Order pickers and loading-bay staff bend up to 15 times a minute, then stand stooped for minutes over low shelves and pallets. Their employer, a warehouse operator, wants a passive back-support exoskeleton: worn over work clothes, with nothing to charge. It must help the wearer up from a lift and, as a separate setting, hold part of the upper body's weight in a long stoop.

The wearer puts it on and changes both settings alone, by hand, while wearing it. Between lifts he walks, climbs stairs, kneels on one knee and sits on a truck seat, without taking it off. Halls are dusty, and the work is sweaty. The operator buys for whole shifts, passes units from one wearer to the next and repairs them in its own workshop, so wearing parts should be replaceable with hand tools.

| Need | Target or limit |
|---|---|
| Yearly volume | 3,000 |
| Purchase price | about EUR 1,000 |
| Mass | 1.5 kg at most |
| Waist girth | 850 to 1,000 mm |
| Thigh girth | 450 to 550 mm |
| Help in lifting, hips bent 90° | at least 20 N m in total |
| Hold in a stoop | at least 40 N m in total, at a hip angle chosen between 50° and 90° |
| Difference in hold, left to right | 20% at most |
| Forward bending of the back | 40° without hindrance |
| Thickness, from the lower back's padding to the rearmost hard part | 80 mm at most |
| Life before major repair | 300,000 bends |
| Padding against the body | comes off for washing |

**Design reasoning**

**What the back needs, turned into rope pull**

Lifting needs 20 N m at 90° of hip bend, and a stoop needs 40 N m. A line that runs down over the buttock passes about 85 mm behind the hip's axis. On that lever the two legs need 20 / (2 × 0.085) = 118 N each for lifting and 235 N each for the hold. A bend of 90° draws 85 × 1.57 = 133 mm of line.

**Ropes over the buttock, not hinges beside the hip**

The usual alternative is a thigh arm on a hinge with a torsion spring. For 12 N m a side it stores 0.5 × 12 × 1.57 = 9.4 J. Round spring wire at 1,000 MPa holds about 0.6 J/cm³, so each spring weighs about 120 g before any hinge or arm. The hinge must also line up with every wearer's hip. Ropes use the wearer's own joint as the bearing. The stretching part of each leg's elastic is 2 × 140 × 32 × 1.5 mm, about 13 cm³ of rubber and yarn. Ropes win on mass and on passing units between wearers.

**Two circuits, because one spring can't do both jobs**

An elastic that gives 24 N m at 90° gives about 12 N m at 45°, far below the 40 N m hold. Stiffening it would make every lift a fight on the way down. So there are two 3 mm braided UHMWPE ropes. The dynamic one pulls on an elastic at each thigh. The static one is tied to the cuffs and ends its slack against a short, stiff rubber damper.

Each rope runs from one thigh, round a sheave in a hip shell, to the other thigh. In walking, one leg takes up what the other gives. The shift is the lever times half the difference between the hip angles: 85 × 0.785 = 67 mm for kneeling on one knee. The yoke between rope and elastic can rise 70 mm.

**Setting by hand**

Each sheave sits in a block that slides 125 mm along the hip shell, drawn by a strap. One millimetre of strap takes up two of rope, or one for each leg. The dynamic rope has 125 mm of slack a leg, so help starts anywhere from upright to 125 / 85 rad = 84°. The static rope has 150 mm, so its hold starts between 17° and 101°.

A bought cam buckle, rated 2.5 kN, holds the strap against 400 N on the dynamic side and 1,070 N on the static side. The block is glass-filled PBT. Its strap bar, 4 mm thick and 9.8 mm deep in the direction of pull, spans 21 mm. As a simple beam it sees 1,070 × 21 / 8 / 64 = about 44 MPa.

**A back that bends and still carries thrust**

The damper sits between the shoulder blades, where there is room, so its pull has to return to the pelvis through the frame. The frame must also follow 40° of stoop. A stiff back plate can't. Two spring-steel strips 1.3 mm thick, 37 mm wide and 450 mm long would, but they weigh 340 g, more than a fifth of the limit, and need separate seats for every tube.

Two moulded strips of conditioned PA6 do both jobs. Each is a 3.5 mm plate with three ribs, up to 9.7 mm deep over the uprights. The ribs are grooved from the body side to keep the wall even. Channels, tube seats and screw posts come out of the same mould, which serves the price. The strips differ left to right, because the tubes do.

In a 40° stoop spread over 240 mm of upright, the rib tips strain by 0.70 / 240 × 6 = 1.7%, and more if the bend gathers at the feet. Some set is likely. Shallower ribs would strain less but buckle sooner: I estimate buckling at 480 N a strip, against 260 N in the rated hold and 450 N at the damper's end. Both figures need a test.

The housing is pegged and screwed to the strips' tops. Its foot is held only by two elastic bands, so it lifts off and the strips bend behind it.

**A flat damper**

Loop, sheave and buffer lie in one plane, in a room 19 mm deep, to keep the pack thin. A natural-rubber loop joins a fixed post to a slider. At 36 mm of travel it pulls 450 N, or 450 / (2 × 9 × 13.5) = 1.9 MPa. Then the slider meets a rubber buffer, and it stops at 40 mm with 900 N. That travel spreads the onset over 40 / 85 rad = 27°. The base carries these loads and is PA6-GF30; the cover is plain PA6.

The slider's two halves come out of one mould. Pressed together on both dowels, they would need a press for every new rubber loop. So the dowels are pressed into one half only, the other is reamed to slip over them, and two 2.2 mm screws close the slider, one from each side.

**Leading the ropes**

Five lengths of bought Bowden conduit, 6 mm outside and 3.4 mm inside, lead the ropes. The PTFE liner needs no oil that would collect dust. Bell-mouthed stainless caps at all ten ends keep the rope off the conduit's cut edges. At the strips' feet the rope leaves up to 33° rearward, which lifts the cap by 370 × sin 33° = 200 N in the rated hold and 640 × sin 33° = 350 N at the damper's end, so moulded arches go over the four lower caps. Their strength has yet to be worked out. There are no electric cables.

**Hip shells, harness and legs**

Each shell's stiffener is 3 mm PP sheet, laser-cut and bent hot, which needs no mould. It is symmetric top to bottom, so stiffener, cover, track and block fit either side. Steel shoulder spacers carry the hip screws' preload, because PP would creep under it.

Chest, shoulder, waist and cuff straps are standard webbing of 20 and 25 mm with bought acetal buckles. Flat cloth and foam pieces are cut on steel-rule dies. Over the buttock, ropes and yoke run on a PP strip backed by 3 mm of foam.

**Choices made for 3,000 a year**

Most plastics of the frame, housing and adjusters are injection moulded, with draft and cored posts. One guide plate, turned over, serves both sides. One clamp serves four places and one turned acetal sheave three.

**Assembly and repair**

Inserts go into the strips, which are pegged and screwed to the centre piece. Then come the uncovered hip stiffeners, the tubes with their caps, and the plates and clamps. Ropes are drawn through while the tracks and housing are open. The damper is closed up, the ropes are tied to the legs, and each leg is held by two M5 screws. The harness comes last.

In the workshop, four screws open the damper's housing, two more open the slider once it is lifted out, to change the rubber loop, and two release a leg once its stitched rope hitches have been cut. The shoulder straps' anchor loops are bar-tacked in place, so replacing one needs a sewing machine.

**Check against the brief**

- Mass: met as drawn, 1.18 kg of 1.5; the changes still to come must fit in the rest.
- Girths: met, waist 740 to 1,120 mm and thigh 400 to 610 mm.
- Help in lifting: not shown yet. With the strap pulled home, the elastics take 2 × 140 N × 0.085 m = 24 N m at 90° on the way down, but woven rubber gives back less on the way up. Their pull is to be tested there, and they must be wider if more than 16% is lost.
- Hold: met by calculation as the wearer bends into it, missed by 3 N m if he then eases back. At a friction of 0.05 the cuffs are held with 370 N and 270 N, or 31 + 23 = 54 N m. Without friction it is 44 N m. As he eases back, friction works the other way, and the same damper force gives only (183 + 250) × 0.085 = 37 N m. The full hold can be had from 44° upward. The static adjuster must stay in reach at the hip but draw up the damper's sheave, by a rope led in conduit all the way, so that both legs' ends run like the right one and give 2 × 250 × 0.085 = 42.5 N m as he eases back. That is only 6% over the need, at an assumed friction. Room for the sheave's travel past the buffer has to be found, and friction and hold tested.
- Left-to-right difference: missed, 27%. The static rope turns much further on its way to the left leg. The liners reduce this but don't remove it; like runs to both legs will.
- Back bending: to be tested. The model's joint turns 60°, but the strips push back like leaf springs, by an estimated 8 N m at 40°, and may take a lasting set. Their ribs must be made lower, as far as the slip clutch named below eases their thrust.
- Thickness: met, 66.5 mm from lumbar pad to housing.
- Walking, stairs: met by calculation with the static strap let out. A stride takes 31 mm and a stair 48 mm of the yoke's 70 mm.
- Kneeling: to be tested. It leaves only 3 mm of yoke travel, which 4° more between the hips uses up, so the sleeves must be longer and the yokes start lower. With the static strap pulled home, the hold begins at a mean hip angle of 17°, and kneeling on one knee needs 45°.
- Sitting: to be tested for comfort, because the yokes lie between the wearer and the seat. With both straps let out, the elastics are drawn only 8 mm at 90°.
- Washing: missed in part. Five pads come off; the two shoulder pads and the foam over the buttocks are sewn in. They need hook-and-loop too, the foam on the body side of its closed sleeve, with webbing to carry the shoulder and chest straps' pull past the pads.
- Putting it on alone: to be tried with wearers.
- Setting by hand while worn: to be tested for the force it takes.
- Dust and sweat: to be tested. Dust in the sheaves' greased dowels can raise the friction, and the small blackened screws must be stainless.
- Repair with hand tools: missed in part. The damper's housing and slider open and the legs come off with screws, but elastics, anchor loops, top links, retaining bands, belt straps and pull straps are sewn in. They must come with sewn eyes that slip onto slotted bars; sitting on the elastics' bars has to be tried. A cut hitch leaves its rope too short, so the ropes' ends need a fastening that can be undone.
- Life: to be tested, above all strips, elastics and ropes.
- Price: not costed, which must be done before release. Moulded strips, shared parts and stock webbing serve it.

One danger stays with the wearer. The static hold ends in a buffered stop and has no overload release, so he must let that strap out before he squats, kneels or sits. If he forgets, it can throw him, so the static strap needs a slip clutch that pays out just above the rated 260 N a strip, well short of the 480 N that buckles one; its force has to be tested. The model that follows has none of the changes named here and in the check yet, and it can't be released without them.

design.py (build123d, millimetres) builds the pieces and their assembly, and ends with product, the parts list, where each made piece names the folder of its shop programs. Part 1 of 4:

FILE: design.py
"""A passive back-support exoskeleton with a dynamic and a static rope circuit."""
import functools
import math
from collections import namedtuple

from build123d import *

# The wearer faces +y and his right is +x. Sizes are for the right side, with z measured from the middle of the hub.
LEFT, RIGHT = -1, 1
HUB = 423.8  # height of the hub over the lowest edge of the cuffs

# ---------------------------------------------------------------- back frame
STRIP_T, STRIP_MID = 3.5, 50
# z, y of the rear face at x = STRIP_MID, and how far the face runs forward for each mm outward
SPINE = [(-145, -4, 0.14), (-124, -3, 0.14), (-99, 0.5, 0.14), (-53, 11.5, 0.14), (0, 14.5, 0.14), (30, 13.5, 0.14), (78, 8, 0.14),
         (180, -4.5, 0.14), (240, -9.5, 0.08), (300, -13.6, 0.01), (322, -14, 0), (345, -14, 0)]
STRIP_TOP = 338
STRIP_OUTLINE = [(49, STRIP_TOP, 3), (81, STRIP_TOP, 3), (71, 220, 900), (62, 135, 500), (59, 82, 40), (69.5, 60.5, 8), (98, 46, 8), (104, 31, 12), (101, 16, 6), (90, 11, 5),
                 (91.5, -38, 5), (98, -45, 6), (98, -60, 6), (91, -67, 6), (92, -88, 30), (113, -121, 8), (108, -132, 5), (68, -126, 10), (50, -99, 20), (37, -70, 25),
                 (28, -47, 6), (33, -35, 10), (33, -10, 3), (28, -6, 3), (28, 24, 25), (15, 40, 7), (18, 75, 200), (24, 140, 500), (37, 220, 600), (46, 290, 400)]
RIB_H, RIB_ROOT, RIB_TIP, RIB_SUNK = 5, 2.8, 2.2, 1.5
UPRIGHT_H, UPRIGHT_WIDER, RIB_SWELL = 6.2, 1.2, (66, 90)  # the uprights are the damper's struts: between these z, their ribs grow higher and wider
RIB_GROOVE_W, RIB_GROOVE_DEPTH, RIB_GROOVE_SPAN = 1.6, 1.4, (73, 303)
RIB_START, COLLAR_R = 306, 11.7
UPRIGHT_RIBS = [[(72, RIB_START), (65, 220), (56, 140), (53, 95), (53, 63)], [(64, RIB_START), (55.5, 220), (46, 140), (43.5, 105)], [(56, RIB_START), (46, 220), (36.5, 140), (35, 112), (38, 88)]]
TUBE_D, TUBE_BORE, TUBE_LIFT, ROPE_D = 6, 3.4, 3.12, 3
TUBE_GRAMS = 0.075  # for each mm of conduit
FERRULE_D, FERRULE_T, FERRULE_SKIRT, FERRULE_L = 9, 2.5, 7, 4  # a cap over each end of a tube: its nose and its skirt
FERRULE_BORE, FERRULE_BELL, FERRULE_PLAY = 3.6, 4, 0.13
STOP_GAP, STOP_L, STOP_W, STOP_H, STOP_FLARE = 4.6, 7, 3.2, 7.2, 1.8
ARCH_L, ARCH_LIP, ARCH_WALL, ARCH_ROOF, ARCH_WINDOW = 5, 2, 2.3, 3, 8
FOOT_SWELL = (-90, -104)  # between these z, the most loaded of the ribs that tie the arches back past their windows grow to an upright's section
LEAD_IN = 0.5
CHANNEL, ARCH_CHANNEL = 4.3, 5.6  # from a tube's middle to the middle of the rib beside it, and to where that rib runs into an arch's wall
# the middle of each tube where it lies on a strip
OUTER_CHANNEL = [(85, -109), (79, -88), (75, -66), (75, -48), (79, -35), (87, -26)]
RISING_CHANNEL = [(32, 75), (37, 58), (49, 39), (63, 24.5), (78, 13)]
LONG_CHANNEL = [(32, 75), (37, 48), (44, 10), (52, -30), (63, -78), (72, -109)]
CROSS_CHANNEL = [(73, -109), (64, -80), (53, -54), (43, -35)]
# the middle of each tube along the frame, and round its hip shell's bend: along the shell, across it, and lift
TUBE_WAYS = {"outer": ([(78.9, 2.7, -88), (74, 6.7, -64), (75.6, 7.9, -41.9), (87.6, 7.6, -28.1)], [(14.3, -11.5, 5.8), (27.1, -8.7, 6)]),
             "rising": ([(39.3, 4.2, 53), (54.3, 10.5, 33), (69.4, 12, 19)], [(7.7, 18.6, 8.5), (25.3, 10.4, 7.3)]),
             "long": ([(37, 4.2, 48), (42.3, 8.3, 20), (48, 10.6, -10), (54, 10.5, -40), (63, 1.9, -78)], []),
             "crossing": ([(-64, 2, -80), (-52.8, 6.6, -54), (-35.3, 8.3, -26), (-18.6, 10.9, -8), (0, 8.9, 6.7), (20, 8, 13), (40.5, 3.3, 13.1), (62, 4.2, 9.4)], [(12, 12.7, 10.2), (28, 9, 7)])}
UPPER_END = {LEFT: (RISING_CHANNEL, 0), RIGHT: (LONG_CHANNEL, 0)}
LOWER_ENDS = {LEFT: [(OUTER_CHANNEL, 0), (CROSS_CHANNEL, 0)], RIGHT: [(OUTER_CHANNEL, 0), (LONG_CHANNEL, 1)]}
HIP_Z, HIP_X, HIP_PITCH, HIP_SEAT = -13, 91, 78, 15
HIP_SCREWS = [(HIP_X, HIP_Z + k * HIP_PITCH / 2) for k in (1, -1)]
FOOT_SCREWS, FOOT_SEAT = [(57, -99), (104, -124)], -8.7
WASHER_D, WASHER_T, SCREW_BORE = 13, 1.2, 5.3
INSERT_D, INSERT_L, INSERT_BOSS = 6, 6, 11  # M5 heat-set inserts
HIP_INSERT_D, HIP_INSERT_SUNK, HIP_BOSS = 7.1, 1, 13  # thick-walled ones, sunk so that their holes also locate the hip spacers
HIP_FLOOR = HIP_SEAT + HIP_INSERT_SUNK + INSERT_L  # y of the shoulder that these are set down on
SMALL_HOLE, SMALL_PILOT, SMALL_BOSS, SMALL_L = 2.4, 1.7, 5, 6.5  # for 2.2 mm screws for plastics
SMALL_INSERT_D, SMALL_INSERT_L, POST_BOSS = 3, 4, 6  # M2 heat-set inserts
PEG_D, PEG_HOLE, PEG_SEAT, PEG_RISE, PEG_L = 5, 5.2, 9, 0.8, 3.2
PEGS = [(21, 44), (33, -1), (35, -47), (43, -60)]
WAIST_SLOT, WAIST_SLOT_ANGLE, WAIST_SLOT_SIZE = (73, 45.5), -30, (27, 3.5)
TOP_SLOT, TOP_SLOT_SIZE, TOP_SLOT_R = (64, 328), (22, 3.5), 1
LUG_SCREW, LUG_PITCH, LUG_PEG_D, LUG_SINK, LUG_SINK_D = (64, 318.5), 15, 6, 2, 4.8
LUG_PEGS = [(LUG_SCREW[0] + k * LUG_PITCH / 2, LUG_SCREW[1]) for k in (1, -1)]
RIDGE_L, RIDGE_W, RIDGE_H = 25, 4.6, 4
RIDGE_TAIL, RIDGE_TAIL_W = [(54, 318), (48.8, 301)], 3
STUDS, STUD_D, STUD_TOP = [(63, 14.6), (61.5, 4.4)], 4, 5
PLATE_T = 2
GUIDE_SCREWS = [(48, 78), (23.5, 75), PEGS[0]]
GUIDE_OUTLINE = [(68.5, 87.5, 3.6), (35, 78, 20), (19.5, 79.5, 4), (20.5, 60, 60), (15.5, 38, 3.8), (24.5, 40.5, 3.8), (31, 62, 22)]
CLAMP_PITCH, CLAMP_W = 20.5, 8.5
OUTER_CLAMP, OUTER_CLAMP_Y = ((80, -29.5), -48, OUTER_CHANNEL), 5  # here the tube stands off the strip, on its way over the hip shell
CLAMPS = {LEFT: [((62.5, 24.5), 64, RISING_CHANNEL), OUTER_CLAMP], RIGHT: [((54.5, -27.5), 14, LONG_CHANNEL), OUTER_CLAMP]}
CENTRE_T = 2.5
CENTRE_LIFT = [(13, 3.5), (31, 2), (62, 2)]  # x, and how far the centre piece stands off the strips' face
CENTRE_OUTLINE = [(0, 27, 5), (17, 52, 3), (27, 46, 2), (28, 36, 2), (13, 19, 5), (13, 8, 4), (34.5, 8, 1), (38.5, -10, 1), (13, -10, 4), (13, -18, 5), (44, -50, 6), (50, -67, 1), (35, -67, 3), (0, -31, 6)]
MARK_D, MARK_H = 5, 0.3  # round marks on the arms, over the pegs
CAP_L, CAP_W, CAP_SEAT, CAP_H, CAP_SCREWS = 50, 23, 1.5, 3.5, (-14.5, 0, 14.5)
BADGE_L, BADGE_W, FILM_T = 43, 16, 0.5
CARRIER_Y, CARRIER_T, CARRIER_SIZE = 19.5, 2, (26, 50)
LUMBAR_OUTLINE, LUMBAR_T = [(38, 12, 16), (40, -32, 40), (62, -84, 14), (36, -99, 16), (0, -32, 8)], 5

# ---------------------------------------------------------------- upper housing and damper
BASE_Y, BASE_T, WALL, ROOF_T = -14.1, 2.5, 2, 2.4
FLOOR_Y, ROOF_Y, ROOF_HALF, WING_SLOPE = BASE_Y - BASE_T, -38, 20.5, 0.5
HOUSING_TOP, HOUSING_FOOT = 324, 171
HOUSING_OUTLINE = [(21, HOUSING_TOP, 3), (39, 341, 4), (46.5, 341, 4), (45, 291, 8), (28, 250, 85), (32, 212, 28), (40.5, 201, 4), (39.5, 163, 4), (28, 163, 4), (20, HOUSING_FOOT, 3)]
LABEL_SIZE, LABEL_Z, LABEL_R = (37, 145), 247.5, 4
FINS, FIN_PITCH, FIN_W, FIN_H, COVER_EDGE_R = 6, 6.5, 2.4, 4, 2
COVER_SCREWS, COVER_BOSS, COVER_PILOT, COVER_HOLE = [(34, 312), (28, 194)], 6, 2.3, 3.1
BAND_Z, BAND_W, EAR_SLOT = 178, 12, 46
BAND_WAY = [(40, -0.7), (69, 3.2), (69, -7.5), (53.5, -17.3), (EAR_SLOT, -17.3), (EAR_SLOT, -12.7), (28, -12.7), (28, -2.4)]
ROPE_EXIT, ROPE_NOTCH = 15, 9
ROPE_GUIDE = (30, 1, 83)
ANCHOR_Z, POST_D, DAMPER_SPAN, DAMPER_WALL, DAMPER_DEPTH, DAMPER_TRAVEL = 306, 12, 40, 9, 13.5, 40
BUFFER_D, BUFFER_L, BUFFER_SQUEEZE, FAIRLEAD_Z, FAIRLEAD_L, FAIRLEAD_H = 12, 10, 4, 178, 12, 2
RAIL_H, SEAT_T, SEAT_H, CHEEK_T, SILL_T, SILL_H = 14, 3, 16, 2.1, 2.8, 5.2
KEEL_T, KEEL_DEPTHS = 2.2, [(172, 8), (205, 8), (321, 3.5)]  # ribs on the base's body side: z and depth
SLIDER_W, SLIDER_T, SLIDER_TOP, SLIDER_FOOT, SLIDER_SHEAVE, SLIDER_PIN = 35, 2.2, 8, -40, -27.5, 18  # from the slider's post
SLIDER_SCREW, LID_HOLE = (13, -19.5), 6.05  # also from its post; the lid slips over the dowels
SHEAVE_D, SHEAVE_ROOT, SHEAVE_T, SHEAVE_BORE, GROOVE_W, SHEAVE_SLOT = 19, 13, 5, 6.1, 3.2, 5.3
AXLE_D, AXLE_HOLE, AXLE_CORE = 6, 5.98, 5.6  # m6 dowel pins, a light press in glass-filled holes that are cored and then reamed
PLAY = 0.25

# ---------------------------------------------------------------- hip shells and their adjusters
STIFFENER_T, STIFFENER_R = 3, 6
SHELL_Y = HIP_SEAT - STIFFENER_T
SHELL_WAY, SHELL_BEND = [(82, SHELL_Y), (112, SHELL_Y), (185, 190)], 22
STIFFENER_HALF, STIFFENER_NOTCH, SHELL_NOTCH, M5_HOLE, RIVET_HOLE = [53, 35, 24], (96, 22), (91, 23), 5.5, 3.1
# along the shell from its root: half width, half width of the raised part at its foot and at its top
SHELL_ROWS = [(-3, 50, 32, 22), (10, 50, 32, 22), (22, 47, 32, 22), (40, 42, 32, 22), (62, 39, 31, 22), (110, 35.5, 29, 22), (160, 32, 27, 22), (213, 28.5, 25, 21)]
SHELL_T, SHELL_H, SHELL_PULL, HIP_PAD_T = 3.3, 15.8, 35, 4
HEM_FROM, HEM_T = 192, 0.7
POCKET, SKIRT_W = (20, 150), 4.2  # along the track: where the cover's skirts reach round the stiffener to the lining
TRACK_FROM, TUBE_SEAT, TRACK_STOP, TRACK_W, TRACK_H, TRACK_WALL = -3, 4.6, 7, 27.5, 10.5, 1.8
TRACK_SCREWS = [(x, y) for x in (14, 156) for y in (-17.4, 17.4)]
TRACK_PEG, TRACK_PEG_D = (3.2, 0), 5.6
BLOCK_L, BLOCK_W, BLOCK_SIDE, BLOCK_SHEAVE, BAR_W, BAR_T, SETTING_TRAVEL = 32, 27, 3, 10.5, 10, 4, 125
ROPE_LIFT, STRAP_LIFT = TRACK_H / 2, 3.7
SPACER_D, SPACER_COLLAR_D, SPACER_COLLAR, SPACER_PLAY = 7, 10, 2.4, 0.1  # the hip screws clamp steel shoulder spacers, which pass through cover and stiffener
CAM_FROM, CAM_PIVOT, CAM_TO, CAM_PIVOT_LIFT, CAM_BASE_T, CAM_RIVETS = 166, 173, 180, 8, 1, [(171.5, -18), (171.5, 18)]
BELT_SLOT, BELT_SLOT_SIZE = 164.5, (27, 3)

# ---------------------------------------------------------------- harness
WEB_T, NARROW, WIDE, RETAINING_W = 1, 20, 25, 40  # standard webbing widths
TIGHT, EYE = 1.5, 2.05  # radius of a fold round a 3 mm bar, and the strap's distance from the bar's middle
PLY = WEB_T + 0.02
LOCK_BAR, LOCK_NOSE = (0, 2), (6.5, -1.55)  # the two 3 mm bars of a ladder lock, and of a buckle's adjusting end
PAD_L, PAD_HALF, PAD_END, PAD_MESH, PAD_FOAM, PAD_COVER, PATCH_L = 460, 26, 22, 3, 6, 1, 45
TAPE_W, TAPE_T = 7, 0.5
PAD_ROOT = (72, -9, 363)
PAD_WAYS = {LEFT: [(112, 31, 436), (129, 57, 462), (144, 149, 446), (147, 214, 405), (135, 257, 325), (110, 266, 248)],
            RIGHT: [(87, 1, 433), (98, 35, 487), (114, 137, 447), (130, 178, 394), (143, 224, 351), (162, 193, 266)]}
LOWER_L, LOWER_LAP = 440, 42
LOWER_WAYS = {LEFT: (19, [(94, 226, 198), (107, 145, 137), (90, 110, 113)], 55), RIGHT: (37, [(163, 146, 185), (124, 89, 166)], 92)}
ANCHOR_SPAN = 24  # it leaves room for the bar tacker's clamp between the strip and the ladder lock
ADJUSTER_SPAN, ADJUSTER_TILT, TAIL_L = 8, 55, 56
KEEPER_W, KEEPER_AT, KEEPER_GAP, ANCHOR_W = 18, 27, 3.1, 24
CARRY_D, WRAP_Z, WRAP_W = 8, 345, 12
KNOT_AT, KNOT_LEAN, KNOT_D, KNOT_L = (60, -25.5, 362), 30, 15, 21
LINK_KNEE, LINK_LAP = 348, 34
CARRY_WAY = [(64.5, -21.6, 334), (64.5, -21.6, 343), (63, -22, 354), (52, -25, 372), (28, -29, 388), (0, -31, 393)]
CHEST_BUCKLE = ((-13, 235, 360), (246, -10, -16))
CHEST_WAYS = {LEFT: (33, 47, 5, 10), RIGHT: (15, 75, -19, 0)}  # straight past the pad, straight before the buckle, slant on the pad, and how far down it
CHEST_TAIL = [(36, 0, 0), (53, -8, 15), (32, -25, 49)]  # from the buckle's bar: along the strap, across it, off it
BELT_Y, BELT_LAP, BELT_LEAD, BELT_TAIL = 280, 28, 78, 70
PULL_WAYS = {LEFT: (9, [(198, 228, -13), (214, 240, -24), (228, 254, -75), (224, 269, -136)]), RIGHT: (12, [(92, 284, -13), (55, 292, -13)])}
GRIP_L, GRIP_T = 46, 13
END_TAB = (18, 1.5)
HOOK_T, PAD_HOOKS, STRAP_HOOKS = 1.5, (25, 16), (36, 30)  # hook-and-loop: closed thickness, and the patches for the pads and the retaining straps
HIP_PAD_HOOKS, THIGH_PAD_HOOKS, LUMBAR_HOOKS = (32, 85, 138), ((2, 36), (4, 34), (5, 34)), (0, -8)  # along the track; run of the cuff and height; x and z

# ---------------------------------------------------------------- legs
HEAD_TOP, HEAD_MID, HEAD_LEAN, HEAD_HALF, HEAD_FRONT, HEAD_R = -89, (84, -112), 21, 31.5, 13.5, 6
SLEEVE_TOP, SLEEVE_T, SLEEVE_ON, SLEEVE_LAP, PLEAT = (93, -7, -136), 1, 32, 20, 21
# from the sleeve's top: middle, half width, depth of the rear and the front panel, depth of the gathers
SLEEVE_ROWS = [(0, 0, 30, 2, 21, 0), (9, 1, 31, 17, 22, 0.7), (26, 2, 32, 31, 22, 1), (48, 1, 30, 29, 22, 1), (76, 0, 28, 23, 22, 1), (105, 0, 28, 20, 22, 1),
               (135, 0, 27, 18, 19, 1), (160, 0, 27, 19, 17, 0.8), (176, 0, 28, 12, 10, 0.3), (186, 0, 27, 0.5, 9, 0), (200, 0, 27, 0, 9, 0)]
SLEEVE_SECTION, SLEEVE_BANDS, SLEEVE_SHORT = [(1, 0), (0.97, 0.5), (0.85, 0.95), (0.5, 1.05), (0, 1.1)], 52, 6
GATHERS = {1: 0.27, -1: 0.08}  # depth of the rear and the front panel's gathers, as a share of the panel's
GLIDE_L, GLIDE_W, GLIDE_R, GLIDE_T, GLIDE_PAD_T, GLIDE_LAP = 155, 40, 4, 1.5, 3, 5
GLIDE_DEPTHS = (17.3, 12.3)  # the pad's body side lies so far before the sleeve's seams, at its top and its foot
GLIDE_KNEE, GLIDE_BEND = -25, 0.6  # from the glide's middle to where it begins to wrap the buttock, and its share of the hip's flexion
ELASTIC_W, ELASTIC_T, ELASTIC_LAP, ELASTIC_FREE = 32, 1.5, 30, 140
TIE_FOOT, TIE_KNEE, TIE_EYE, TIE_LAP = 8, 97, (140, 9), 26  # up the cuff from its lower edge, and to the rear of its inner face
YOKE_T, YOKE_BAR, YOKE_WINDOW, YOKE_EYE, YOKE_TIP, YOKE_RISE = 4, 7, 3, 12, 19, 70  # from the middle of its bar
YOKE_EYE_SIZE = (7.5, 4.5)  # for two turns of rope side by side
HIP_LEVER, DYNAMIC_SLACK, STATIC_SLACK = 85, 125, 150  # the ropes' arm about the hip; each rope's slack to each leg with its strap let out
CUFF_AT, CUFF_TILT = (95, 23, -410), (-11, -3)
# where each run of the cuff faces, from the rear round by the inside of the thigh, and how far it lies from the middle
CUFF_RUNS = [*((angle, 68) for angle in (-62, -9, 36, 81, 126, 172, 226)), (280, 61)]
CUFF_TOP = [26, 90, 95, 66, 67, 72, 65, 60, 50]
CUFF_BOTTOM = [2, 0, 0, 0, 0, 0, 1, 3, 6]
CUFF_ENDS, CUFF_FOLD, CUFF_T, CUFF_PAD_T, CUFF_STRAP_Z, CUFF_BUCKLE_OFF = (30, 14), 50, 3, 4, 21, 4
CUFF_CORNER, CUFF_TAIL = 6, 40
SEAM_W, SEAM_L, SEAM_Z, SEAM_SLOPE = 20, 50, 32.5, 9
TAB_T, TAB_L = 3, 78
TAB_OUTLINE = [(0, 35, 8), (36, 26, 60), (TAB_L, 23, 9)]
TAB_PATCH, TAB_PATCH_AT, TAB_HOOKS_AT = (44, 30), 48, 52
TAB_PLACE = (38, 52, 30)  # along its run of the cuff, height, and lean
RETAINING_L, RETAINING_ROOT = 390, (80, -112)
RETAINING_WAYS = {LEFT: (35, [(141, 10, -112), (172, 16, -114), (201, 71, -190), (183, 99, -251)], 29), RIGHT: (71, [(186, 54, -132), (189, 80, -159), (144, 65, -223)], 29)}
HIP_AXIS, BACK_AXIS = (185, 70, -155), (5, 120)  # on the wearer's hip axis; y, z of the strips midway between the hub's lattice and the housing

# ================================================================ sketches and plain features
def rounding(before, p, after, radius):
    """Start, middle and end of the arc that rounds a corner."""
    a, b = (before - p).normalized(), (after - p).normalized()
    half = math.radians(a.get_angle(b)) / 2
    return [p + a * (radius / math.tan(half)), p + (a + b).normalized() * (radius / math.sin(half) - radius), p + b * (radius / math.tan(half))]


def curve(points):
    """A line through two points, an arc through three, a spline through more."""
    if len(points) > 3:
        return Edge.make_spline(points, parameters=list(range(len(points))))
    return Edge.make_three_point_arc(*points) if len(points) == 3 else Edge.make_line(*points)


def outline(corners):
    """A face from its corners (u, v, radius)."""
    points = [Vector(c[0], c[1]) for c in corners]
    arcs = [rounding(points[k - 1], p, points[(k + 1) % len(points)], c[2]) if any(c[2:]) else [p] for k, (c, p) in enumerate(zip(corners, points))]
    spans = [span for arc, following in zip(arcs, arcs[1:] + arcs[:1]) for span in (arc, [arc[-1], following[0]])]
    face = Face(Wire([curve(span) for span in spans if len(span) > 1]))
    return face if face.normal_at().Z > 0 else -face


def both_sides(half):
    """The corners of a symmetric outline, from those of its right half."""
    return [*half, *((-c[0], *c[1:]) for c in half[::-1] if c[0])]


def inset(corners, by):
    """The corners of an outline that lies so far inside another."""
    points = [Vector(c[0], c[1]) for c in corners]
    hand = math.copysign(1, sum(a.cross(b).Z for a, b in zip(points, points[1:] + points[:1])))
    moved = []
    for k, p in enumerate(points):
        a, b = (p - points[k - 1]).normalized(), (points[(k + 1) % len(points)] - p).normalized()
        q = p + Vector(0, 0, hand).cross(a + b) * (by / (1 + a.dot(b)))
        moved.append((q.X, q.Y, max(corners[k][2] - by * math.copysign(1, a.cross(b).Z * hand), 0.5)))
    return moved


def rear(y):
    """The plane at y, seen from behind: its x and y are the product's x and z."""
    return Plane.XZ.offset(-y)


def boss(at, root, tip, d, draft=1):
    """A round boss along y, d across at its tip."""
    plane = Plane((at[0], root, at[1]), z_dir=(0, tip - root, 0))
    return Solid.make_cone(d / 2 + abs(tip - root) * math.tan(math.radians(draft)), d / 2, abs(tip - root), plane)


def bore(at, y0, y1, d):
    return Solid.make_cylinder(d / 2, abs(y1 - y0), Plane((at[0], y0, at[1]), z_dir=(0, y1 - y0, 0)))


def peg(at, root, tip, d):
    """A round peg along y, with a lead-in at its tip."""
    way = math.copysign(LEAD_IN, tip - root)
    return bore(at, root, tip - way, d) + boss(at, tip - way, tip, d - 2 * LEAD_IN, 45)


def socket(at, mouth, floor, d):
    """A round hole along y, with a lead-in at its mouth."""
    way = math.copysign(LEAD_IN, floor - mouth)
    return bore(at, mouth, floor, d) + boss(at, mouth - way, mouth + way, d, 45)


def wall(u0, u1, v0, v1, root, tip, plane=Plane.XY, draft=1):
    """A rectangular wall or block on a plane, with these sizes at its tip."""
    grow = abs(tip - root) * math.tan(math.radians(draft))
    ring = lambda g, h: plane * Wire.make_polygon([(u0 - g, v0 - g, h), (u1 + g, v0 - g, h), (u1 + g, v1 + g, h), (u0 - g, v1 + g, h)])
    return Solid.make_loft([ring(grow, root), ring(0, tip)], ruled=True)


def closed(faces):
    """The solid that faces shut in."""
    solid = Solid(Shell(faces))
    return solid if solid.volume > 0 else Solid(Shell([-face for face in faces]))


def cord(path, d, bore_d=0, straight=0):
    """A round cord or tube on a smooth path, which is laid out in pairs of tangent arcs; it runs on straight at both ends."""
    count, arcs = round(path.length / 13), []
    for k in range(count):
        (a, ahead), (b, onward) = ((path @ t, path % t) for t in (k / count, (k + 1) / count))
        chord, lean, turn = b - a, (b - a).dot(ahead + onward), 2 - 2 * ahead.dot(onward)
        joint = (a + b + (ahead - onward) * (chord.dot(chord) / (lean + math.sqrt(lean**2 + turn * chord.dot(chord))))) / 2
        arcs += [Edge.make_tangent_arc(a, ahead, joint), Edge.make_tangent_arc(b, -onward, joint).reversed()]
    start = path @ 0 - (path % 0) * straight
    if straight:
        arcs = [Edge.make_line(start, path @ 0), *arcs, Edge.make_line(path @ 1, path @ 1 + (path % 1) * straight)]
    with BuildPart() as part:
        with BuildSketch(Plane(start, z_dir=path % 0)):
            Circle(d / 2)
            if bore_d:
                Circle(bore_d / 2, mode=Mode.SUBTRACT)
        sweep(path=Wire(arcs))
    return part.part


def between(rows, x):
    """The row of a table at x, on straight lines between its rows."""
    a, b = next(((a, b) for a, b in zip(rows, rows[1:]) if x <= b[0]), rows[-2:])
    return [p + (q - p) * (x - a[0]) / (b[0] - a[0]) for p, q in zip(a, b)]


def handed(point, side):
    x, y, z = Vector(point)
    return Vector(side * x, y, z)


def mirrored(plane, side):
    """Where a piece that is symmetric in its y lies on either side, from its plane on the right."""
    return Plane(handed(plane.origin, side), handed(plane.x_dir, side), handed(plane.z_dir, side)).location


# ================================================================ straps and pads: flat cloth that lies in round folds
Course = namedtuple("Course", "points runs faces folds side")
Fold = namedtuple("Fold", "axis ahead onward way angle radius reach")


def course(rows, half, side=RIGHT, flat=1.6, ends=8):
    """A strap's way: straight runs between rows (point, largest radius, facing of the next run), joined by folds as round as there is room for.
    A run without a facing lies as a straight strap falls. half: half the width; flat, ends: the least straight between two folds, and at each end."""
    rows = [(*r, None, None)[:3] for r in rows]
    points = [handed(r[0], side) for r in rows]
    runs = [(b - a).normalized() for a, b in zip(points, points[1:])]
    square = lambda k: (handed(rows[k][2], side) - runs[k] * handed(rows[k][2], side).dot(runs[k])).normalized()
    is_tight = lambda k: (rows[k][1] or 9) < 5

    def fall(face, span, twists):
        for k, twist in zip(span, twists):
            change = (runs[k] - runs[k - 1]).normalized()
            face = change * (2 * face.dot(change)) - face
            yield (face := face * math.cos(twist) + runs[k].cross(face) * math.sin(twist))

    faces, last = [square(0)], len(runs) - 1
    for key in sorted(({k for k in range(1, last + 1) if rows[k][2] is not None} | {last}) - {0}):
        span = range(len(faces), key + 1)
        twists = [0] * len(span)
        if rows[key][2] is not None:
            fallen = list(fall(faces[-1], span, twists))[-1]
            twist = math.atan(fallen.cross(square(key)).dot(runs[key]) / fallen.dot(square(key)))
            shares = [(runs[k] - runs[k - 1]).length * (1e-6 if is_tight(k) else 1) for k in span]
            twists = [twist * share / sum(shares) * (-1) ** (key - k) for k, share in zip(span, shares)]
        faces += list(fall(faces[-1], span, twists))
    folds = []
    for k in range(1, last + 1):
        axis = faces[k - 1].cross(faces[k]).normalized()
        axis *= math.copysign(1, axis.dot(faces[k].cross(runs[k])))
        ahead, onward = axis.cross(faces[k - 1]), axis.cross(faces[k])
        folds.append(Fold(axis, ahead, onward, math.copysign(1, onward.dot(faces[k - 1])), math.radians(ahead.get_angle(onward)), 0, 0))
    edges = [track(Course(points, runs, faces, folds, side), k * half) for k in (-1, 1)]
    taken = [ends, *(rows[k][1] * math.tan(f.angle / 2) / f.ahead.dot(runs[k - 1]) if is_tight(k) else None for k, f in enumerate(folds, 1)), ends]
    for k, fold in enumerate(folds, 1):
        room = min(((e[j + 1] - e[j]).dot(runs[j]) - flat - (taken[other] or 0)) / (1 + (taken[other] is None)) * way.dot(runs[j])
                   for e in edges for j, other, way in ((k - 1, k - 1, fold.ahead), (k, k + 1, fold.onward)))
        radius = rows[k][1] if is_tight(k) else min(rows[k][1] or 300, room / math.tan(fold.angle / 2))
        folds[k - 1] = fold._replace(radius=radius, reach=radius * math.tan(fold.angle / 2))
    return Course(points, runs, faces, folds, side)


def cut_to(way, length):
    """The course with as much of its last run as a strap of this length leaves."""
    drawn = sum((b - a).length for a, b in zip(way.points, way.points[1:])) - sum((2 * f.reach - f.radius * f.angle) * f.ahead.dot(run) for f, run in zip(way.folds, way.runs))
    return way._replace(points=[*way.points[:-1], way.points[-1] + way.runs[-1] * (length - drawn)])


def track(way, across):
    """The corners of a line that lies so far beside the middle of a course: one size, or one for each row."""
    across = across if isinstance(across, list) else [across] * len(way.points)
    sides = [face.cross(run) for face, run in zip(way.faces, way.runs)]
    steps = [sides[0], *(f.axis * (2 / f.axis.dot(a + b)) for f, a, b in zip(way.folds, sides, sides[1:])), sides[-1]]
    return [p + step * (w * way.side) for p, step, w in zip(way.points, steps, across)]


def seam(way, across, lift, trim=(0, 0)):
    """That line, lifted off the course and cut short by trim at its ends: the points of each run and each fold in turn."""
    corners = track(way, across)
    cut = lambda k, j, run, by: corners[k] + (corners[j] - corners[k]) * (by / abs((corners[j] - corners[k]).dot(run)))
    spans, start = [], cut(0, 1, way.runs[0], trim[0]) + way.faces[0] * lift
    for k, f in enumerate(way.folds, 1):
        before, after = corners[k] - corners[k - 1], corners[k + 1] - corners[k]
        m0, m1 = before.dot(f.axis) / before.dot(f.ahead), after.dot(f.axis) / after.dot(f.onward)
        centre, length, arc = corners[k] - f.ahead * f.reach + way.faces[k - 1] * (f.way * f.radius), f.radius * f.angle, []
        for t in (i / 8 for i in range(9)):
            along = (1 - t) ** 2 * m0 * (t * length - (1 + 2 * t) * f.reach) + t * t * m1 * ((3 - 2 * t) * f.reach + (t - 1) * length)
            face = way.faces[k - 1] * math.cos(t * f.angle) - f.ahead * (f.way * math.sin(t * f.angle))
            arc.append(centre + f.axis * along + face * (lift - f.way * f.radius))
        spans += [[start, arc[0]], arc]
        start = arc[-1]
    return [*spans, [start, cut(-1, -2, way.runs[-1], trim[1]) + way.faces[-1] * lift]]


def lying(way, run, along, across=0, lift=0):
    """A plane on one run of a course, so far from the run's start (or, if negative, from its end)."""
    k = run % len(way.runs)
    start = way.points[k + (along < 0)] + way.runs[k] * along
    return Plane(start + way.faces[k].cross(way.runs[k]) * (across * way.side) + way.faces[k] * lift, way.runs[k], way.faces[k])


def layer(way, edges, low, high, trim=(0, 0), corner=0):
    """One thickness of cloth or foam along a course, between two edges, its ends rounded by corner."""
    lines = [seam(way, across, lift, trim) for across, lift in ((edges[0], low), (edges[1], low), (edges[1], high), (edges[0], high))]
    skin = [Face(Wire.make_polygon([line[end][end] for line in lines])) for end in (0, -1)]
    for one, other in zip(lines, lines[1:] + lines[:1]):
        skin += [Face(Wire.make_polygon([*a, *b[::-1]])) if len(a) == 2 else Face.make_surface_from_curves(curve(a), curve(b)) for a, b in zip(one, other)]
    solid = closed(skin)
    tips = [(lines[i][end][end] + lines[3 - i][end][end]) / 2 for end in (0, -1) for i in (0, 1)]
    return solid.fillet(corner, [min(solid.edges(), key=lambda e: (e.center() - tip).length) for tip in tips]) if corner else solid


def cloth(way, edges, low, high, trim=(0, 0), corner=0):
    with BuildPart() as piece:
        add(layer(way, edges, low, high, trim, corner))
    return piece.part


def webbing(way, width, thick=WEB_T):
    return cloth(way, (-width / 2, width / 2), -thick / 2, thick / 2)


def within(edges, by):
    return [[w + k * by for w in edge] if isinstance(edge, list) else edge + k * by for edge, k in zip(edges, (1, -1))]


def rim(way, edges, lift, by, corner):
    """The curves of a line that runs all round a pad, by inside its edge."""
    one, other = (seam(way, edge, lift, (by, by)) for edge in within(edges, by))
    sides, curves = [one, [[one[-1][-1], other[-1][-1]]], [span[::-1] for span in other[::-1]], [[other[0][0], one[0][0]]]], []
    arcs = [rounding(*side[-1], following[0][1], max(corner - by, 1)) for side, following in zip(sides, sides[1:] + sides[:1])]
    for k, side in enumerate(sides):
        side[0][0], side[-1][1] = arcs[k - 1][2], arcs[k][0]
        curves += [curve(span) for span in (*side, arcs[k])]
    return curves


def binding(way, edges, half, corner):
    """Tape folded over the edge of a pad all round; half: half the pad's thickness."""
    upper = [(TAPE_T, half), (TAPE_W, half), (TAPE_W, half + TAPE_T), (0, half + TAPE_T)]
    rims = [rim(way, edges, lift, by, corner) for by, lift in (*upper, *((by, -lift) for by, lift in upper[::-1]))]
    with BuildPart() as tape:
        add(closed([Face.make_surface_from_curves(a, b) for one, other in zip(rims, rims[1:] + rims[:1]) for a, b in zip(one, other)]))
    return tape.part


def eye(bar, lap, half=1.5, off=EYE, ramp=(3, 8)):
    """Rows that take a strap round a bar (a plane whose x points to the strap, which comes on its upper side), and sew it back on itself over lap."""
    spots = [(-half - 0.55, off), (-half - 0.55, -off), (half + ramp[0], -off), (half + ramp[1], off - PLY)]
    return [*((bar.from_local_coords((x, 0, z)), TIGHT) for x, z in spots), (bar.from_local_coords((half + ramp[1] + lap, 0, off - PLY)),)]


TAIL_Z = LOCK_NOSE[1] - 1.5 - WEB_T / 2
LOADED_Z = TAIL_Z - PLY


def threaded(lock):
    """Rows that take a strap through a ladder lock (a plane at its bar, whose x points to the strap): in under the nose, round the bar,
    and out between the nose and the loaded ply, which pinches the tail harder as it is pulled."""
    nose, top = LOCK_NOSE[0] - 1.75, LOCK_BAR[1] + EYE
    return [(lock.from_local_coords((x, 0, z)), TIGHT) for x, z in ((nose, LOADED_Z), (-EYE, 0.6), (-EYE, top), (EYE, top), (nose, TAIL_Z))]


def lock_bars(at, width):
    return [bore((at + x, z), -width / 2 - 2, width / 2 + 2, 3) for x, z in (LOCK_BAR, LOCK_NOSE)]


def ring_way(length, gap, lap=10, radius=TIGHT):
    """A strap closed to a flat ring, length x gap inside, whose ends lap."""
    x, z = (length + WEB_T) / 2, (gap + WEB_T) / 2
    spots = [(x, -z), (x, z), (-x, z), (-x, -z - PLY)]
    return course([((-lap / 2, 0, -z), None, (0, 0, 1)), *(((u, 0, v), radius) for u, v in spots), ((lap / 2, 0, spots[-1][1]),)], 1)


# ================================================================ back frame
@functools.cache
def profile(x, lift=0):
    """The strips' rear face cut at x, lifted to the rear."""
    return Edge.make_spline([(x, y + slope * (abs(x) - STRIP_MID) - lift, z) for z, y, slope in SPINE], parameters=[row[0] for row in SPINE])


def back(x, z):
    """y of a strip's rear face."""
    y0, y1 = (profile(u).geom_adaptor().Value(z).Y() for u in (0, 100))
    return y0 + (y1 - y0) * abs(x) / 100


def slab(stations, thick):
    """A plate that follows the spine, through stations (x, lift of its rear face)."""
    cuts = [(profile(x, lift), profile(x, lift - thick)) for x, lift in stations]
    return Solid.make_loft([Wire([a, Edge.make_line(a @ 1, b @ 1), b, Edge.make_line(b @ 0, a @ 0)]) for a, b in cuts], ruled=True)


def beside(path, by=0, start=0, end=1, step=6):
    """Points (x, z) at even steps along part of a smooth path, set off to its left."""
    line = Edge.make_spline([Vector(*p) for p in path])
    count = max(round(line.length * (end - start) / step), 4)
    spots = [start + (end - start) * k / count for k in range(count + 1)]
    return [tuple(line @ t + Vector(0, 0, by).cross(line % t))[:2] for t in spots]


def rib(path, height=RIB_H, fade=(8, 8), *swells):
    """A drafted rib on a strip's rear face; it runs out over fade at its ends (0: not at all), and grows to an upright's rib from the first to the second z of each swell."""
    line = Edge.make_spline([Vector(*p) for p in path])
    count, sections = max(round(line.length / 5), 10), []
    for k in range(count + 1):
        p, across, s = line @ (k / count), Vector(0, 0, 1).cross(line % (k / count)), line.length * k / count
        grown = sum(math.sin(math.pi / 2 * min(max((p.Y - start) / (end - start), 0), 1)) ** 2 for start, end in swells)
        full, root, tip = height + (UPRIGHT_H - RIB_H) * grown, (RIB_ROOT + UPRIGHT_WIDER * grown) / 2, (RIB_TIP + UPRIGHT_WIDER * grown) / 2
        high = 0.4 + (full - 0.4) * math.sin(math.pi / 2 * min(1, *(run / over for run, over in zip((s, line.length - s), fade) if over)))
        at = lambda w, h: (p.X + across.X * w, back(p.X, p.Y) - h, p.Y + across.Y * w)
        sections.append(Wire.make_polygon([at(-root, -RIB_SUNK), at(root, -RIB_SUNK), at(tip, high), at(-tip, high)]))
    return Solid.make_loft(sections)


def tube_end(path, end):
    """The plane on a strip's face at a tube's end; its x points the way of the rope."""
    line = Edge.make_spline([Vector(*p) for p in path])
    p, run = line @ end, (line % end) * (2 * end - 1)
    return Plane((p.X, back(p.X, p.Y), p.Y), (run.X, 0, run.Y), (0, -1, 0))


FERRULE_SEAT, FERRULE_ROOM = FERRULE_T + FERRULE_PLAY, FERRULE_D / 2 + FERRULE_PLAY  # along a tube from its end, and from its middle


def tube_stops(plane):
    """Two buttresses that take the thrust of a tube's ferrule, at 15 MPa from 370 N; the gap between them flares, clear of the rope."""
    def section(k, z, length):
        grow, flare = (STOP_H - z) * math.tan(math.radians(1)), STOP_FLARE * length / STOP_L
        start, end, gap = FERRULE_SEAT - 0.1 - grow, FERRULE_SEAT + length, STOP_GAP / 2 - grow
        return plane * Wire.make_polygon([(start, k * gap, z), (end, k * (gap + flare), z), (end, k * (gap + flare + STOP_W + 2 * grow), z), (start, k * (gap + STOP_W + 2 * grow), z)])
    return [Solid.make_loft([section(k, -1.1, STOP_L), section(k, STOP_H, STOP_L / 2)], ruled=True) for k in (1, -1)]


def along_tube(plane, corners, start, end):
    """A prism along a tube's end, from the right half of its section (across, lift, radius)."""
    across = Plane(plane.from_local_coords((start, 0, 0)), plane.y_dir, plane.x_dir)
    return Solid.extrude(across * outline(both_sides(corners)), plane.x_dir * (end - start))


def ferrule_bed(plane):
    """The hollows for an upper ferrule's nose and skirt; the guide plate closes them."""
    rooms = ((FERRULE_ROOM, -0.3, FERRULE_SEAT), (FERRULE_SKIRT / 2 + FERRULE_PLAY, -FERRULE_L - 0.3, 0))
    return [along_tube(plane, [(half, TUBE_LIFT - half, half - 0.5), (half + 0.3, 12)], start, end) & wall(start + 0.15, end - 0.08, -9, 9, 11, -2, plane, 0.6) for half, start, end in rooms]


def arch(plane):
    """Moulded over a lower ferrule, and on over its buttresses: it takes the lift of the rope, which leaves up to 33 degrees rearward, 200 N in the rated hold."""
    half, top = FERRULE_ROOM + ARCH_WALL, TUBE_LIFT + FERRULE_ROOM + ARCH_ROOF
    start, end = FERRULE_SEAT - ARCH_L, FERRULE_SEAT + ARCH_LIP
    return along_tube(plane, [(half + 0.25, -1.3), (half, top, half - 2)], start - 1, end + 1) & wall(start, end, -9, 9, -2, top + 1, plane)


def arch_room(plane):
    """The room under an arch, with the rope's way out, and its window through the strip, by which the ferrule is put in."""
    top, rooms = TUBE_LIFT + FERRULE_ROOM, ((FERRULE_ROOM, 0, -ARCH_WINDOW, 0), (STOP_GAP / 2, 0.15, -1, ARCH_LIP + 0.5))
    ferrule_room, rope_way = (along_tube(plane, [(half + 0.25, -8), (half, top - lower, half - 0.5)], -ARCH_WINDOW, ARCH_WINDOW)
                              & wall(FERRULE_SEAT + start, FERRULE_SEAT + end, -9, 9, -9, top + 1, plane, 0.6) for half, lower, start, end in rooms)
    return ferrule_room + rope_way


def clamp_screws(at, angle):
    return [(at[0] + k * CLAMP_PITCH / 2 * math.cos(math.radians(angle)), at[1] + k * CLAMP_PITCH / 2 * math.sin(math.radians(angle))) for k in (1, -1)]


def clamp_level(at, path):
    """y of a clamp's underside, where it just pinches its tube."""
    return OUTER_CLAMP_Y if path is OUTER_CHANNEL else round(min(back(*p) for p in beside(path, step=1) if math.dist(p, at) < CLAMP_W / 2) - TUBE_D, 2)


def saddle():
    """A web between the outer clamp's posts, which carries its tube"""
    at, angle, _ = OUTER_CLAMP
    plane = rear(OUTER_CLAMP_Y + TUBE_D) * Pos(*at) * Rot(Z=angle)
    return wall(-CLAMP_PITCH / 2, CLAMP_PITCH / 2, -1.1, 1.1, OUTER_CLAMP_Y + TUBE_D - back(*at) - 1.8, 0, Plane(plane))


GUIDE_Y = round(back(*RISING_CHANNEL[0]) - TUBE_LIFT - FERRULE_D / 2, 2)  # the guide plates hold the upper ferrules down

def upright_paths(side):
    """The outer, middle and inner rib of an upright, each on its way into the lattice."""
    ends = {LEFT: [[(59, 42), (68, 27.5), (77, 20)], [(45, 80), (49, 60), (53, 45)], beside(RISING_CHANNEL, CHANNEL, 0.2, 0.5, 10)],
            RIGHT: [[(58, 38), (70, 21), (84, 12.5)], [(44.5, 80), (45.5, 58), (46.5, 36)], [*beside(LONG_CHANNEL, CHANNEL, 0.15, 0.92, 20), beside(LONG_CHANNEL, ARCH_CHANNEL)[-1]]]}
    return [[*top, *end] for top, end in zip(UPRIGHT_RIBS, ends[side])]


def rib_groove(path):
    """It cores an upright's rib from the body side, so that the wall stays even"""
    line = Edge.make_spline([Vector(*p) for p in path])
    count, sections = round(line.length / 4), []
    spots = [k / count for k in range(count + 1) if RIB_GROOVE_SPAN[0] < (line @ (k / count)).Y < RIB_GROOVE_SPAN[1]]
    for t in spots:
        p, across = line @ t, Vector(0, 0, 1).cross(line % t)
        deep = 0.2 + (RIB_GROOVE_DEPTH - 0.2) * math.sin(math.pi / 2 * min(1, line.length * min(t - spots[0], spots[-1] - t) / 8))
        at = lambda w, h: (p.X + across.X * w, back(p.X, p.Y) + STRIP_T - h, p.Y + across.Y * w)
        sections.append(Wire.make_polygon([at(-RIB_GROOVE_W / 2 - 0.2, -1), at(RIB_GROOVE_W / 2 + 0.2, -1), at(RIB_GROOVE_W / 2, deep), at(-RIB_GROOVE_W / 2, deep)]))
    return Solid.make_loft(sections)


def strip_ribs(side):
    outer, middle, inner = upright_paths(side)
    collar = lambda at, angles: [Vector(*at) + Vector(COLLAR_R, 0).rotate(Axis.Z, a) for a in angles]
    from_arch = lambda path, end: [*beside(path, -ARCH_CHANNEL)[:2], *beside(path, -CHANNEL, 0.25, end, 9)]
    ribs = [rib(outer, RIB_H, (14, 7), (20, RIB_SWELL[0])), rib(middle, 4.8, (14, 12), RIB_SWELL), rib(inner, 4.6, (14, 9 if side == LEFT else 0), RIB_SWELL, FOOT_SWELL),
            rib([(32, 106), (27.5, 94), (24, 81)], 2.6),  # low, under the rope
            rib(collar(HIP_SCREWS[0], range(70, 211, 20)), 4.4, (5, 5)), rib([(80.3, -61), (84, -64), (88, -65), (91.5, -64.6)], 4.2, (3, 3)),
            rib(from_arch(OUTER_CHANNEL, 0.68), 4.6, (0, 8), FOOT_SWELL), rib(beside(OUTER_CHANNEL, CHANNEL, 0.5, 1, 12), 4.4, (12, 6)), rib([(77, -17), (82, -12.5), (88, -9)], 3.6, (4, 4))]
    if side == RIGHT:
        return [*ribs, rib([(23.8, 74), *beside(LONG_CHANNEL, -CHANNEL, 0.16, 0.78, 20), *beside(LONG_CHANNEL, -ARCH_CHANNEL, 0.94)[::4]], 4.6, (3, 0), FOOT_SWELL)]
    return [*ribs, rib(beside(RISING_CHANNEL, -CHANNEL, 0.2, 0.95), 4.4), rib([*from_arch(CROSS_CHANNEL, 0.6), (46, -15), (36, 15), (30.5, 36), (31.5, 53)], RIB_H, (0, 8), FOOT_SWELL),
            rib([(35, 43), (53, 6), (61, -20), (66, -52)], 4.8, (8, 16)), rib([beside(CROSS_CHANNEL, ARCH_CHANNEL)[0], *beside(CROSS_CHANNEL, CHANNEL, 0.17, 0.72, 9)], 4.6, (0, 8))]


def peg_seat(at):
    """y of the flat seats on the rear and on the body side of a strip."""
    return round(back(*at) - PEG_RISE, 1), round(back(*at) + STRIP_T + PEG_RISE, 1)


def posts(side):
    """Where the guide plate and the clamps are screwed on, and at what y."""
    return [(at, GUIDE_Y) for at in GUIDE_SCREWS[:2]] + [(p, clamp_level(at, path)) for at, angle, path in CLAMPS[side] for p in clamp_screws(at, angle)]


LUG_SEAT = round(back(*LUG_SCREW) + STRIP_T - LUG_SINK, 1)  # the screw's head lies under the strip's body side


def strip(side):
    """A leaf spring of conditioned PA6, 9.7 deep over its ribs, and one of the damper's two struts: off the wearer's back it buckles at 480 N, against 260 N in the rated hold."""
    upper, lower = tube_end(*UPPER_END[side]), [tube_end(*one) for one in LOWER_ENDS[side]]
    with BuildPart() as part:
        with BuildSketch(rear(40)):
            add(outline(STRIP_OUTLINE))
            with Locations(*LUG_PEGS):
                Circle(LUG_PEG_D / 2 + 0.1, mode=Mode.SUBTRACT)
            with Locations(LUG_SCREW):
                Circle(SMALL_HOLE / 2, mode=Mode.SUBTRACT)
        extrude(amount=70)
        add(bore(LUG_SCREW, LUG_SEAT, 40, LUG_SINK_D), mode=Mode.SUBTRACT)
        add(slab([(10, 0), (120, 0)], STRIP_T), mode=Mode.INTERSECT)
        with BuildSketch(rear(back(*WAIST_SLOT) + STRIP_T + 4)):
            with Locations(WAIST_SLOT):
                SlotOverall(*WAIST_SLOT_SIZE, rotation=WAIST_SLOT_ANGLE)
        with BuildSketch(rear(back(*TOP_SLOT) + STRIP_T + 4)):
            with Locations(TOP_SLOT):
                RectangleRounded(*TOP_SLOT_SIZE, TOP_SLOT_R)
        extrude(amount=STRIP_T + 8, taper=-1, mode=Mode.SUBTRACT)
        for one in strip_ribs(side):
            add(one)
        add([rib_groove(path) for path in upright_paths(side)], mode=Mode.SUBTRACT)
        for plane in (upper, *lower):
            add(tube_stops(plane))
        for plane in lower:
            add(arch(plane))
        add([boss(at, back(*at) + 1.8, top, POST_BOSS) for at, top in posts(side)])
        add(saddle())
        add([boss(at, back(*at) + 1.2, top, d) for spots, top, d in ((HIP_SCREWS, HIP_SEAT, HIP_BOSS), (FOOT_SCREWS, FOOT_SEAT, INSERT_BOSS)) for at in spots])
        add([boss(at, back(*at) + 1.3, max(HIP_FLOOR, round(back(*at) + STRIP_T, 1)) + 1, HIP_BOSS - 1) for at in HIP_SCREWS])
        for room in (*ferrule_bed(upper), *map(arch_room, lower)):
            add(room, mode=Mode.SUBTRACT)
        add([bore(at, *peg_seat(at), PEG_SEAT) for at in PEGS])
        if side == RIGHT:
            add([boss(at, back(*at) + 1.8, STUD_TOP, STUD_D) for at in STUDS])
        for at, top in posts(side):
            add([bore(at, top, top + SMALL_INSERT_L + 1, SMALL_INSERT_D), boss(at, top, back(*at) + 0.8, SMALL_HOLE)], mode=Mode.SUBTRACT)
        for at in HIP_SCREWS:
            add([socket(at, HIP_SEAT, HIP_FLOOR, HIP_INSERT_D), bore(at, HIP_SEAT, 30, M5_HOLE)], mode=Mode.SUBTRACT)
        for at in FOOT_SCREWS:
            middle = back(*at) + STRIP_T / 2
            add([socket(at, FOOT_SEAT, FOOT_SEAT + INSERT_L, INSERT_D), boss(at, FOOT_SEAT + 1, middle + 1, SCREW_BORE), boss(at, middle + STRIP_T, middle, SCREW_BORE + 0.2)], mode=Mode.SUBTRACT)
        add([socket(at, peg_seat(at)[0], peg_seat(at)[0] + PEG_L + 0.1, PEG_HOLE) for at in PEGS], mode=Mode.SUBTRACT)
        add([bore(at, -20, 30, SMALL_HOLE) for at in PEGS], mode=Mode.SUBTRACT)
        if side == LEFT:
            mirror(about=Plane.YZ, mode=Mode.REPLACE)
    return part.part


def make_left_strip():
    return strip(LEFT)


def make_right_strip():
    return strip(RIGHT)


def centre_slab(lift, thick):
    """A plate parallel to the centre piece, whose rear face stands lift behind the piece's body side."""
    return slab([(k * x, off + lift) for k, rows in ((-1, CENTRE_LIFT[::-1]), (1, CENTRE_LIFT)) for x, off in rows], thick)


def centre_y(x, z):
    """y of the middle of the centre piece's thickness."""
    x = max(abs(x), CENTRE_LIFT[0][0])
    return back(x, z) - between(CENTRE_LIFT, x)[1] - CENTRE_T / 2


HUB_UNDER = 6.4  # y of the three feet under the hub


def make_centre_piece():
    pegs = [(k * x, z) for x, z in PEGS for k in (1, -1)]
    with BuildPart() as part:
        with BuildSketch(rear(30)):
            add(outline(both_sides(CENTRE_OUTLINE)))
        extrude(amount=50)
        add(centre_slab(CENTRE_T, CENTRE_T), mode=Mode.INTERSECT)
        with BuildSketch(rear(centre_y(0, 0) - 0.4)):
            SlotOverall(CAP_L, CAP_W, rotation=90)
        extrude(amount=centre_y(0, 0) - 0.4 - CAP_SEAT)
        add([boss(at, centre_y(*at), peg_seat(at)[0], PEG_SEAT - 2) for at in pegs])
        add([peg(at, centre_y(*at), peg_seat(at)[0] + PEG_L, PEG_D) for at in pegs])
        add([bore(at, centre_y(*at), centre_y(*at) - CENTRE_T / 2 - 2 * MARK_H, MARK_D) for at in pegs[4:]])
        add([boss(at, centre_y(*at), GUIDE_Y, SMALL_BOSS) for at in pegs[:2]] + [boss((0, z), centre_y(0, z), HUB_UNDER, SMALL_BOSS) for z in CAP_SCREWS])
        add([bore(at, peg_seat(at)[1], peg_seat(at)[1] - SMALL_L - 0.6, SMALL_PILOT) for at in pegs], mode=Mode.SUBTRACT)
        add([bore(at, GUIDE_Y, GUIDE_Y + SMALL_L - PLATE_T + 0.8, SMALL_PILOT) for at in pegs[:2]] + [bore((0, z), -5, 20, SMALL_HOLE) for z in CAP_SCREWS], mode=Mode.SUBTRACT)
    return part.part


def make_hub_cap():
    with BuildPart() as part:
        with BuildSketch():
            SlotOverall(CAP_L, CAP_W)
        extrude(amount=CAP_H, taper=5)
        fillet(part.faces().sort_by(Axis.Z)[-1].edges(), 1.8)
        with BuildSketch(Plane.XY.offset(CAP_H)):
            SlotOverall(BADGE_L + 0.4, BADGE_W + 0.4)
        extrude(amount=-FILM_T, mode=Mode.SUBTRACT)
        with Locations(*[(x, 0, CAP_H - FILM_T) for x in CAP_SCREWS]):
            CounterBoreHole(SMALL_HOLE / 2, 2.4, 2)
    return part.part


def make_hub_badge():
    with BuildPart() as part:
        with BuildSketch():
            SlotOverall(BADGE_L, BADGE_W)
        extrude(amount=FILM_T)
    return part.part


def make_pad_carrier():
    """Three posts under the hub, between which the crossing tube passes, and a plate for the lumbar pad's hook tape"""
    with BuildPart() as part:
        with BuildSketch(rear(CARRIER_Y + CARRIER_T)):
            RectangleRounded(*CARRIER_SIZE, 10)
        extrude(amount=CARRIER_T)
        add([boss((0, z), CARRIER_Y + 1, HUB_UNDER, SMALL_BOSS, 0.5) for z in CAP_SCREWS])
        add([boss((0, z), HUB_UNDER, HUB_UNDER + 8.5, SMALL_PILOT - 0.1, 0.6) for z in CAP_SCREWS], mode=Mode.SUBTRACT)
        add([boss((0, z), CARRIER_Y + CARRIER_T, HUB_UNDER + 10, 2.6) for z in CAP_SCREWS], mode=Mode.SUBTRACT)
    return part.part


def make_guide_plate():
    """Its edges are rounded for the rope."""
    with BuildPart() as part:
        with BuildSketch():
            add(outline(GUIDE_OUTLINE))
        extrude(amount=PLATE_T)
        fillet(part.edges().filter_by(Plane.XY), 0.5)
        with Locations(*GUIDE_SCREWS):
            Hole(SMALL_HOLE / 2)
    return part.part


def make_tube_clamp():
    with BuildPart() as part:
        with BuildSketch():
            SlotCenterToCenter(CLAMP_PITCH, CLAMP_W)
            with GridLocations(CLAMP_PITCH, 0, 2, 1):
                Circle(SMALL_HOLE / 2, mode=Mode.SUBTRACT)
        extrude(amount=PLATE_T)
    return part.part


def flat_pad(corners, thick):
    with BuildPart() as part:
        with BuildSketch():
            add(outline(inset(corners, TAPE_T)))
        extrude(amount=thick)
    return part.part


def flat_binding(corners, thick):
    with BuildPart() as part:
        extrude(Pos(Z=-TAPE_T) * outline(corners), thick + 2 * TAPE_T)
        fillet(part.edges().filter_by(Plane.XY), 1.2)
        extrude(outline(inset(corners, TAPE_T)), thick, mode=Mode.SUBTRACT)
        extrude(Pos(Z=-1) * outline(inset(corners, TAPE_W)), thick + 2, mode=Mode.SUBTRACT)
    return part.part


def make_lumbar_pad():
    return flat_pad(both_sides(LUMBAR_OUTLINE), LUMBAR_T)


def make_lumbar_binding():
    return flat_binding(both_sides(LUMBAR_OUTLINE), LUMBAR_T)


# ================================================================ upper housing: the static circuit's damper
ROOM_H = FLOOR_Y - ROOF_Y - ROOF_T
ROPE_Y = FLOOR_Y - ROOM_H / 2  # loop, sheave and buffer lie in this plane
FAIRLEAD_Y = FLOOR_Y - FAIRLEAD_H  # low, so that the rope pulls close to the strips
SLIDER_Z, SLIDER_H = ANCHOR_Z - DAMPER_SPAN, ROOM_H - 2 * PLAY
SLIDER_END = SLIDER_Z + SLIDER_FOOT - DAMPER_TRAVEL
BUFFER_Z = SLIDER_END + BUFFER_SQUEEZE - BUFFER_L


def roof(under=0):
    """All that lies in front of the cover's roof, or so far under it."""
    knee, y = ROOF_HALF - under * math.tan(math.atan(WING_SLOPE) / 2), ROOF_Y + under
    section = outline(both_sides([(knee, y, 3 - under), (knee + 35, y + 35 * WING_SLOPE), (knee + 35, 0)]))
    return Solid.extrude(Pos(Z=150) * section, (0, 0, 200))


def housing_body(under=0):
    """The cover's outside, or the room so far inside its walls; the roof is thicker by the label's recess."""
    corners, depth = both_sides(HOUSING_OUTLINE), FLOOR_Y - ROOF_Y + 1
    rings = [rear(FLOOR_Y - h) * outline(inset(corners, under + h * math.tan(math.radians(1.5)))).outer_wire() for h in (0, depth)]
    return Solid.make_loft(rings, ruled=True) & roof(under * ROOF_T / WALL)


def make_housing_cover():
    screws = [(k * x, z) for x, z in COVER_SCREWS for k in (1, -1)]
    with BuildPart() as part:
        for body, radius, mode in ((housing_body(), COVER_EDGE_R, Mode.ADD), (housing_body(WALL), 0.4, Mode.SUBTRACT)):
            add(body.fillet(radius, [e for f in body.faces() if f.normal_at().Y < -0.5 for e in f.edges() if abs((e @ 0).Z - (e @ 1).Z) < 120]), mode=mode)
        add([boss(at, ROOF_Y, FLOOR_Y, COVER_BOSS) & roof(WALL / 2) for at in screws])
        add(boss((0, ANCHOR_Z), ROOF_Y + 1, ROOF_Y + ROOF_T + 3, POST_D - 2 * WALL - 0.3))
        add(boss((0, ANCHOR_Z), ROOF_Y + ROOF_T + 3, ROOF_Y + ROOF_T, POST_D - 4 * WALL + 0.5), mode=Mode.SUBTRACT)
        for x in (k * ROPE_EXIT + end * (FAIRLEAD_L / 2 - 1.4) for k in (1, -1) for end in (1, -1)):
            add(wall(x - 0.6, x + 0.6, HOUSING_FOOT + 1, FAIRLEAD_Z + 2, ROOM_H + 1, FAIRLEAD_H + AXLE_D / 2 + 0.1, rear(FLOOR_Y), 0.5) & roof(WALL / 2))
        for k in range(FINS):
            x = (k - (FINS - 1) / 2) * FIN_PITCH
            ring = lambda y, w, top: Wire.make_polygon([(x - w, y, HOUSING_TOP - 1.2), (x + w, y, HOUSING_TOP - 1.2), (x + w, y, top), (x - w, y, top)])
            add(Solid.make_loft([ring(FLOOR_Y, FIN_W / 2 + 0.2, HOUSING_TOP + FIN_H + 0.4), ring(ROOF_Y + 4, FIN_W / 2, HOUSING_TOP + FIN_H), ring(ROOF_Y + 0.4, FIN_W / 2 - 0.1, HOUSING_TOP)], ruled=True))
        with BuildSketch(rear(ROOF_Y)):
            with Locations((0, LABEL_Z)):
                RectangleRounded(LABEL_SIZE[0] + 0.6, LABEL_SIZE[1] + 0.6, LABEL_R + 0.3)
        extrude(amount=-FILM_T, mode=Mode.SUBTRACT)
        with BuildSketch(Plane.XY.offset(HOUSING_FOOT - 0.5)):
            for k in (1, -1):
                add(Pos(k * ROPE_EXIT, 0) * outline(both_sides([(ROPE_NOTCH / 2, FLOOR_Y + 1), (ROPE_NOTCH / 2 - 0.4, ROPE_Y - 1, 2)])))
        extrude(amount=WALL + 1.5, mode=Mode.SUBTRACT)
        add([boss(at, FLOOR_Y, ROOF_Y, COVER_PILOT - 0.35, 0.6) & roof(ROOF_T) for at in screws], mode=Mode.SUBTRACT)
    return part.part


def make_housing_label():
    with BuildPart() as part:
        with BuildSketch():
            RectangleRounded(*LABEL_SIZE, LABEL_R)
        extrude(amount=FILM_T)
    return part.part
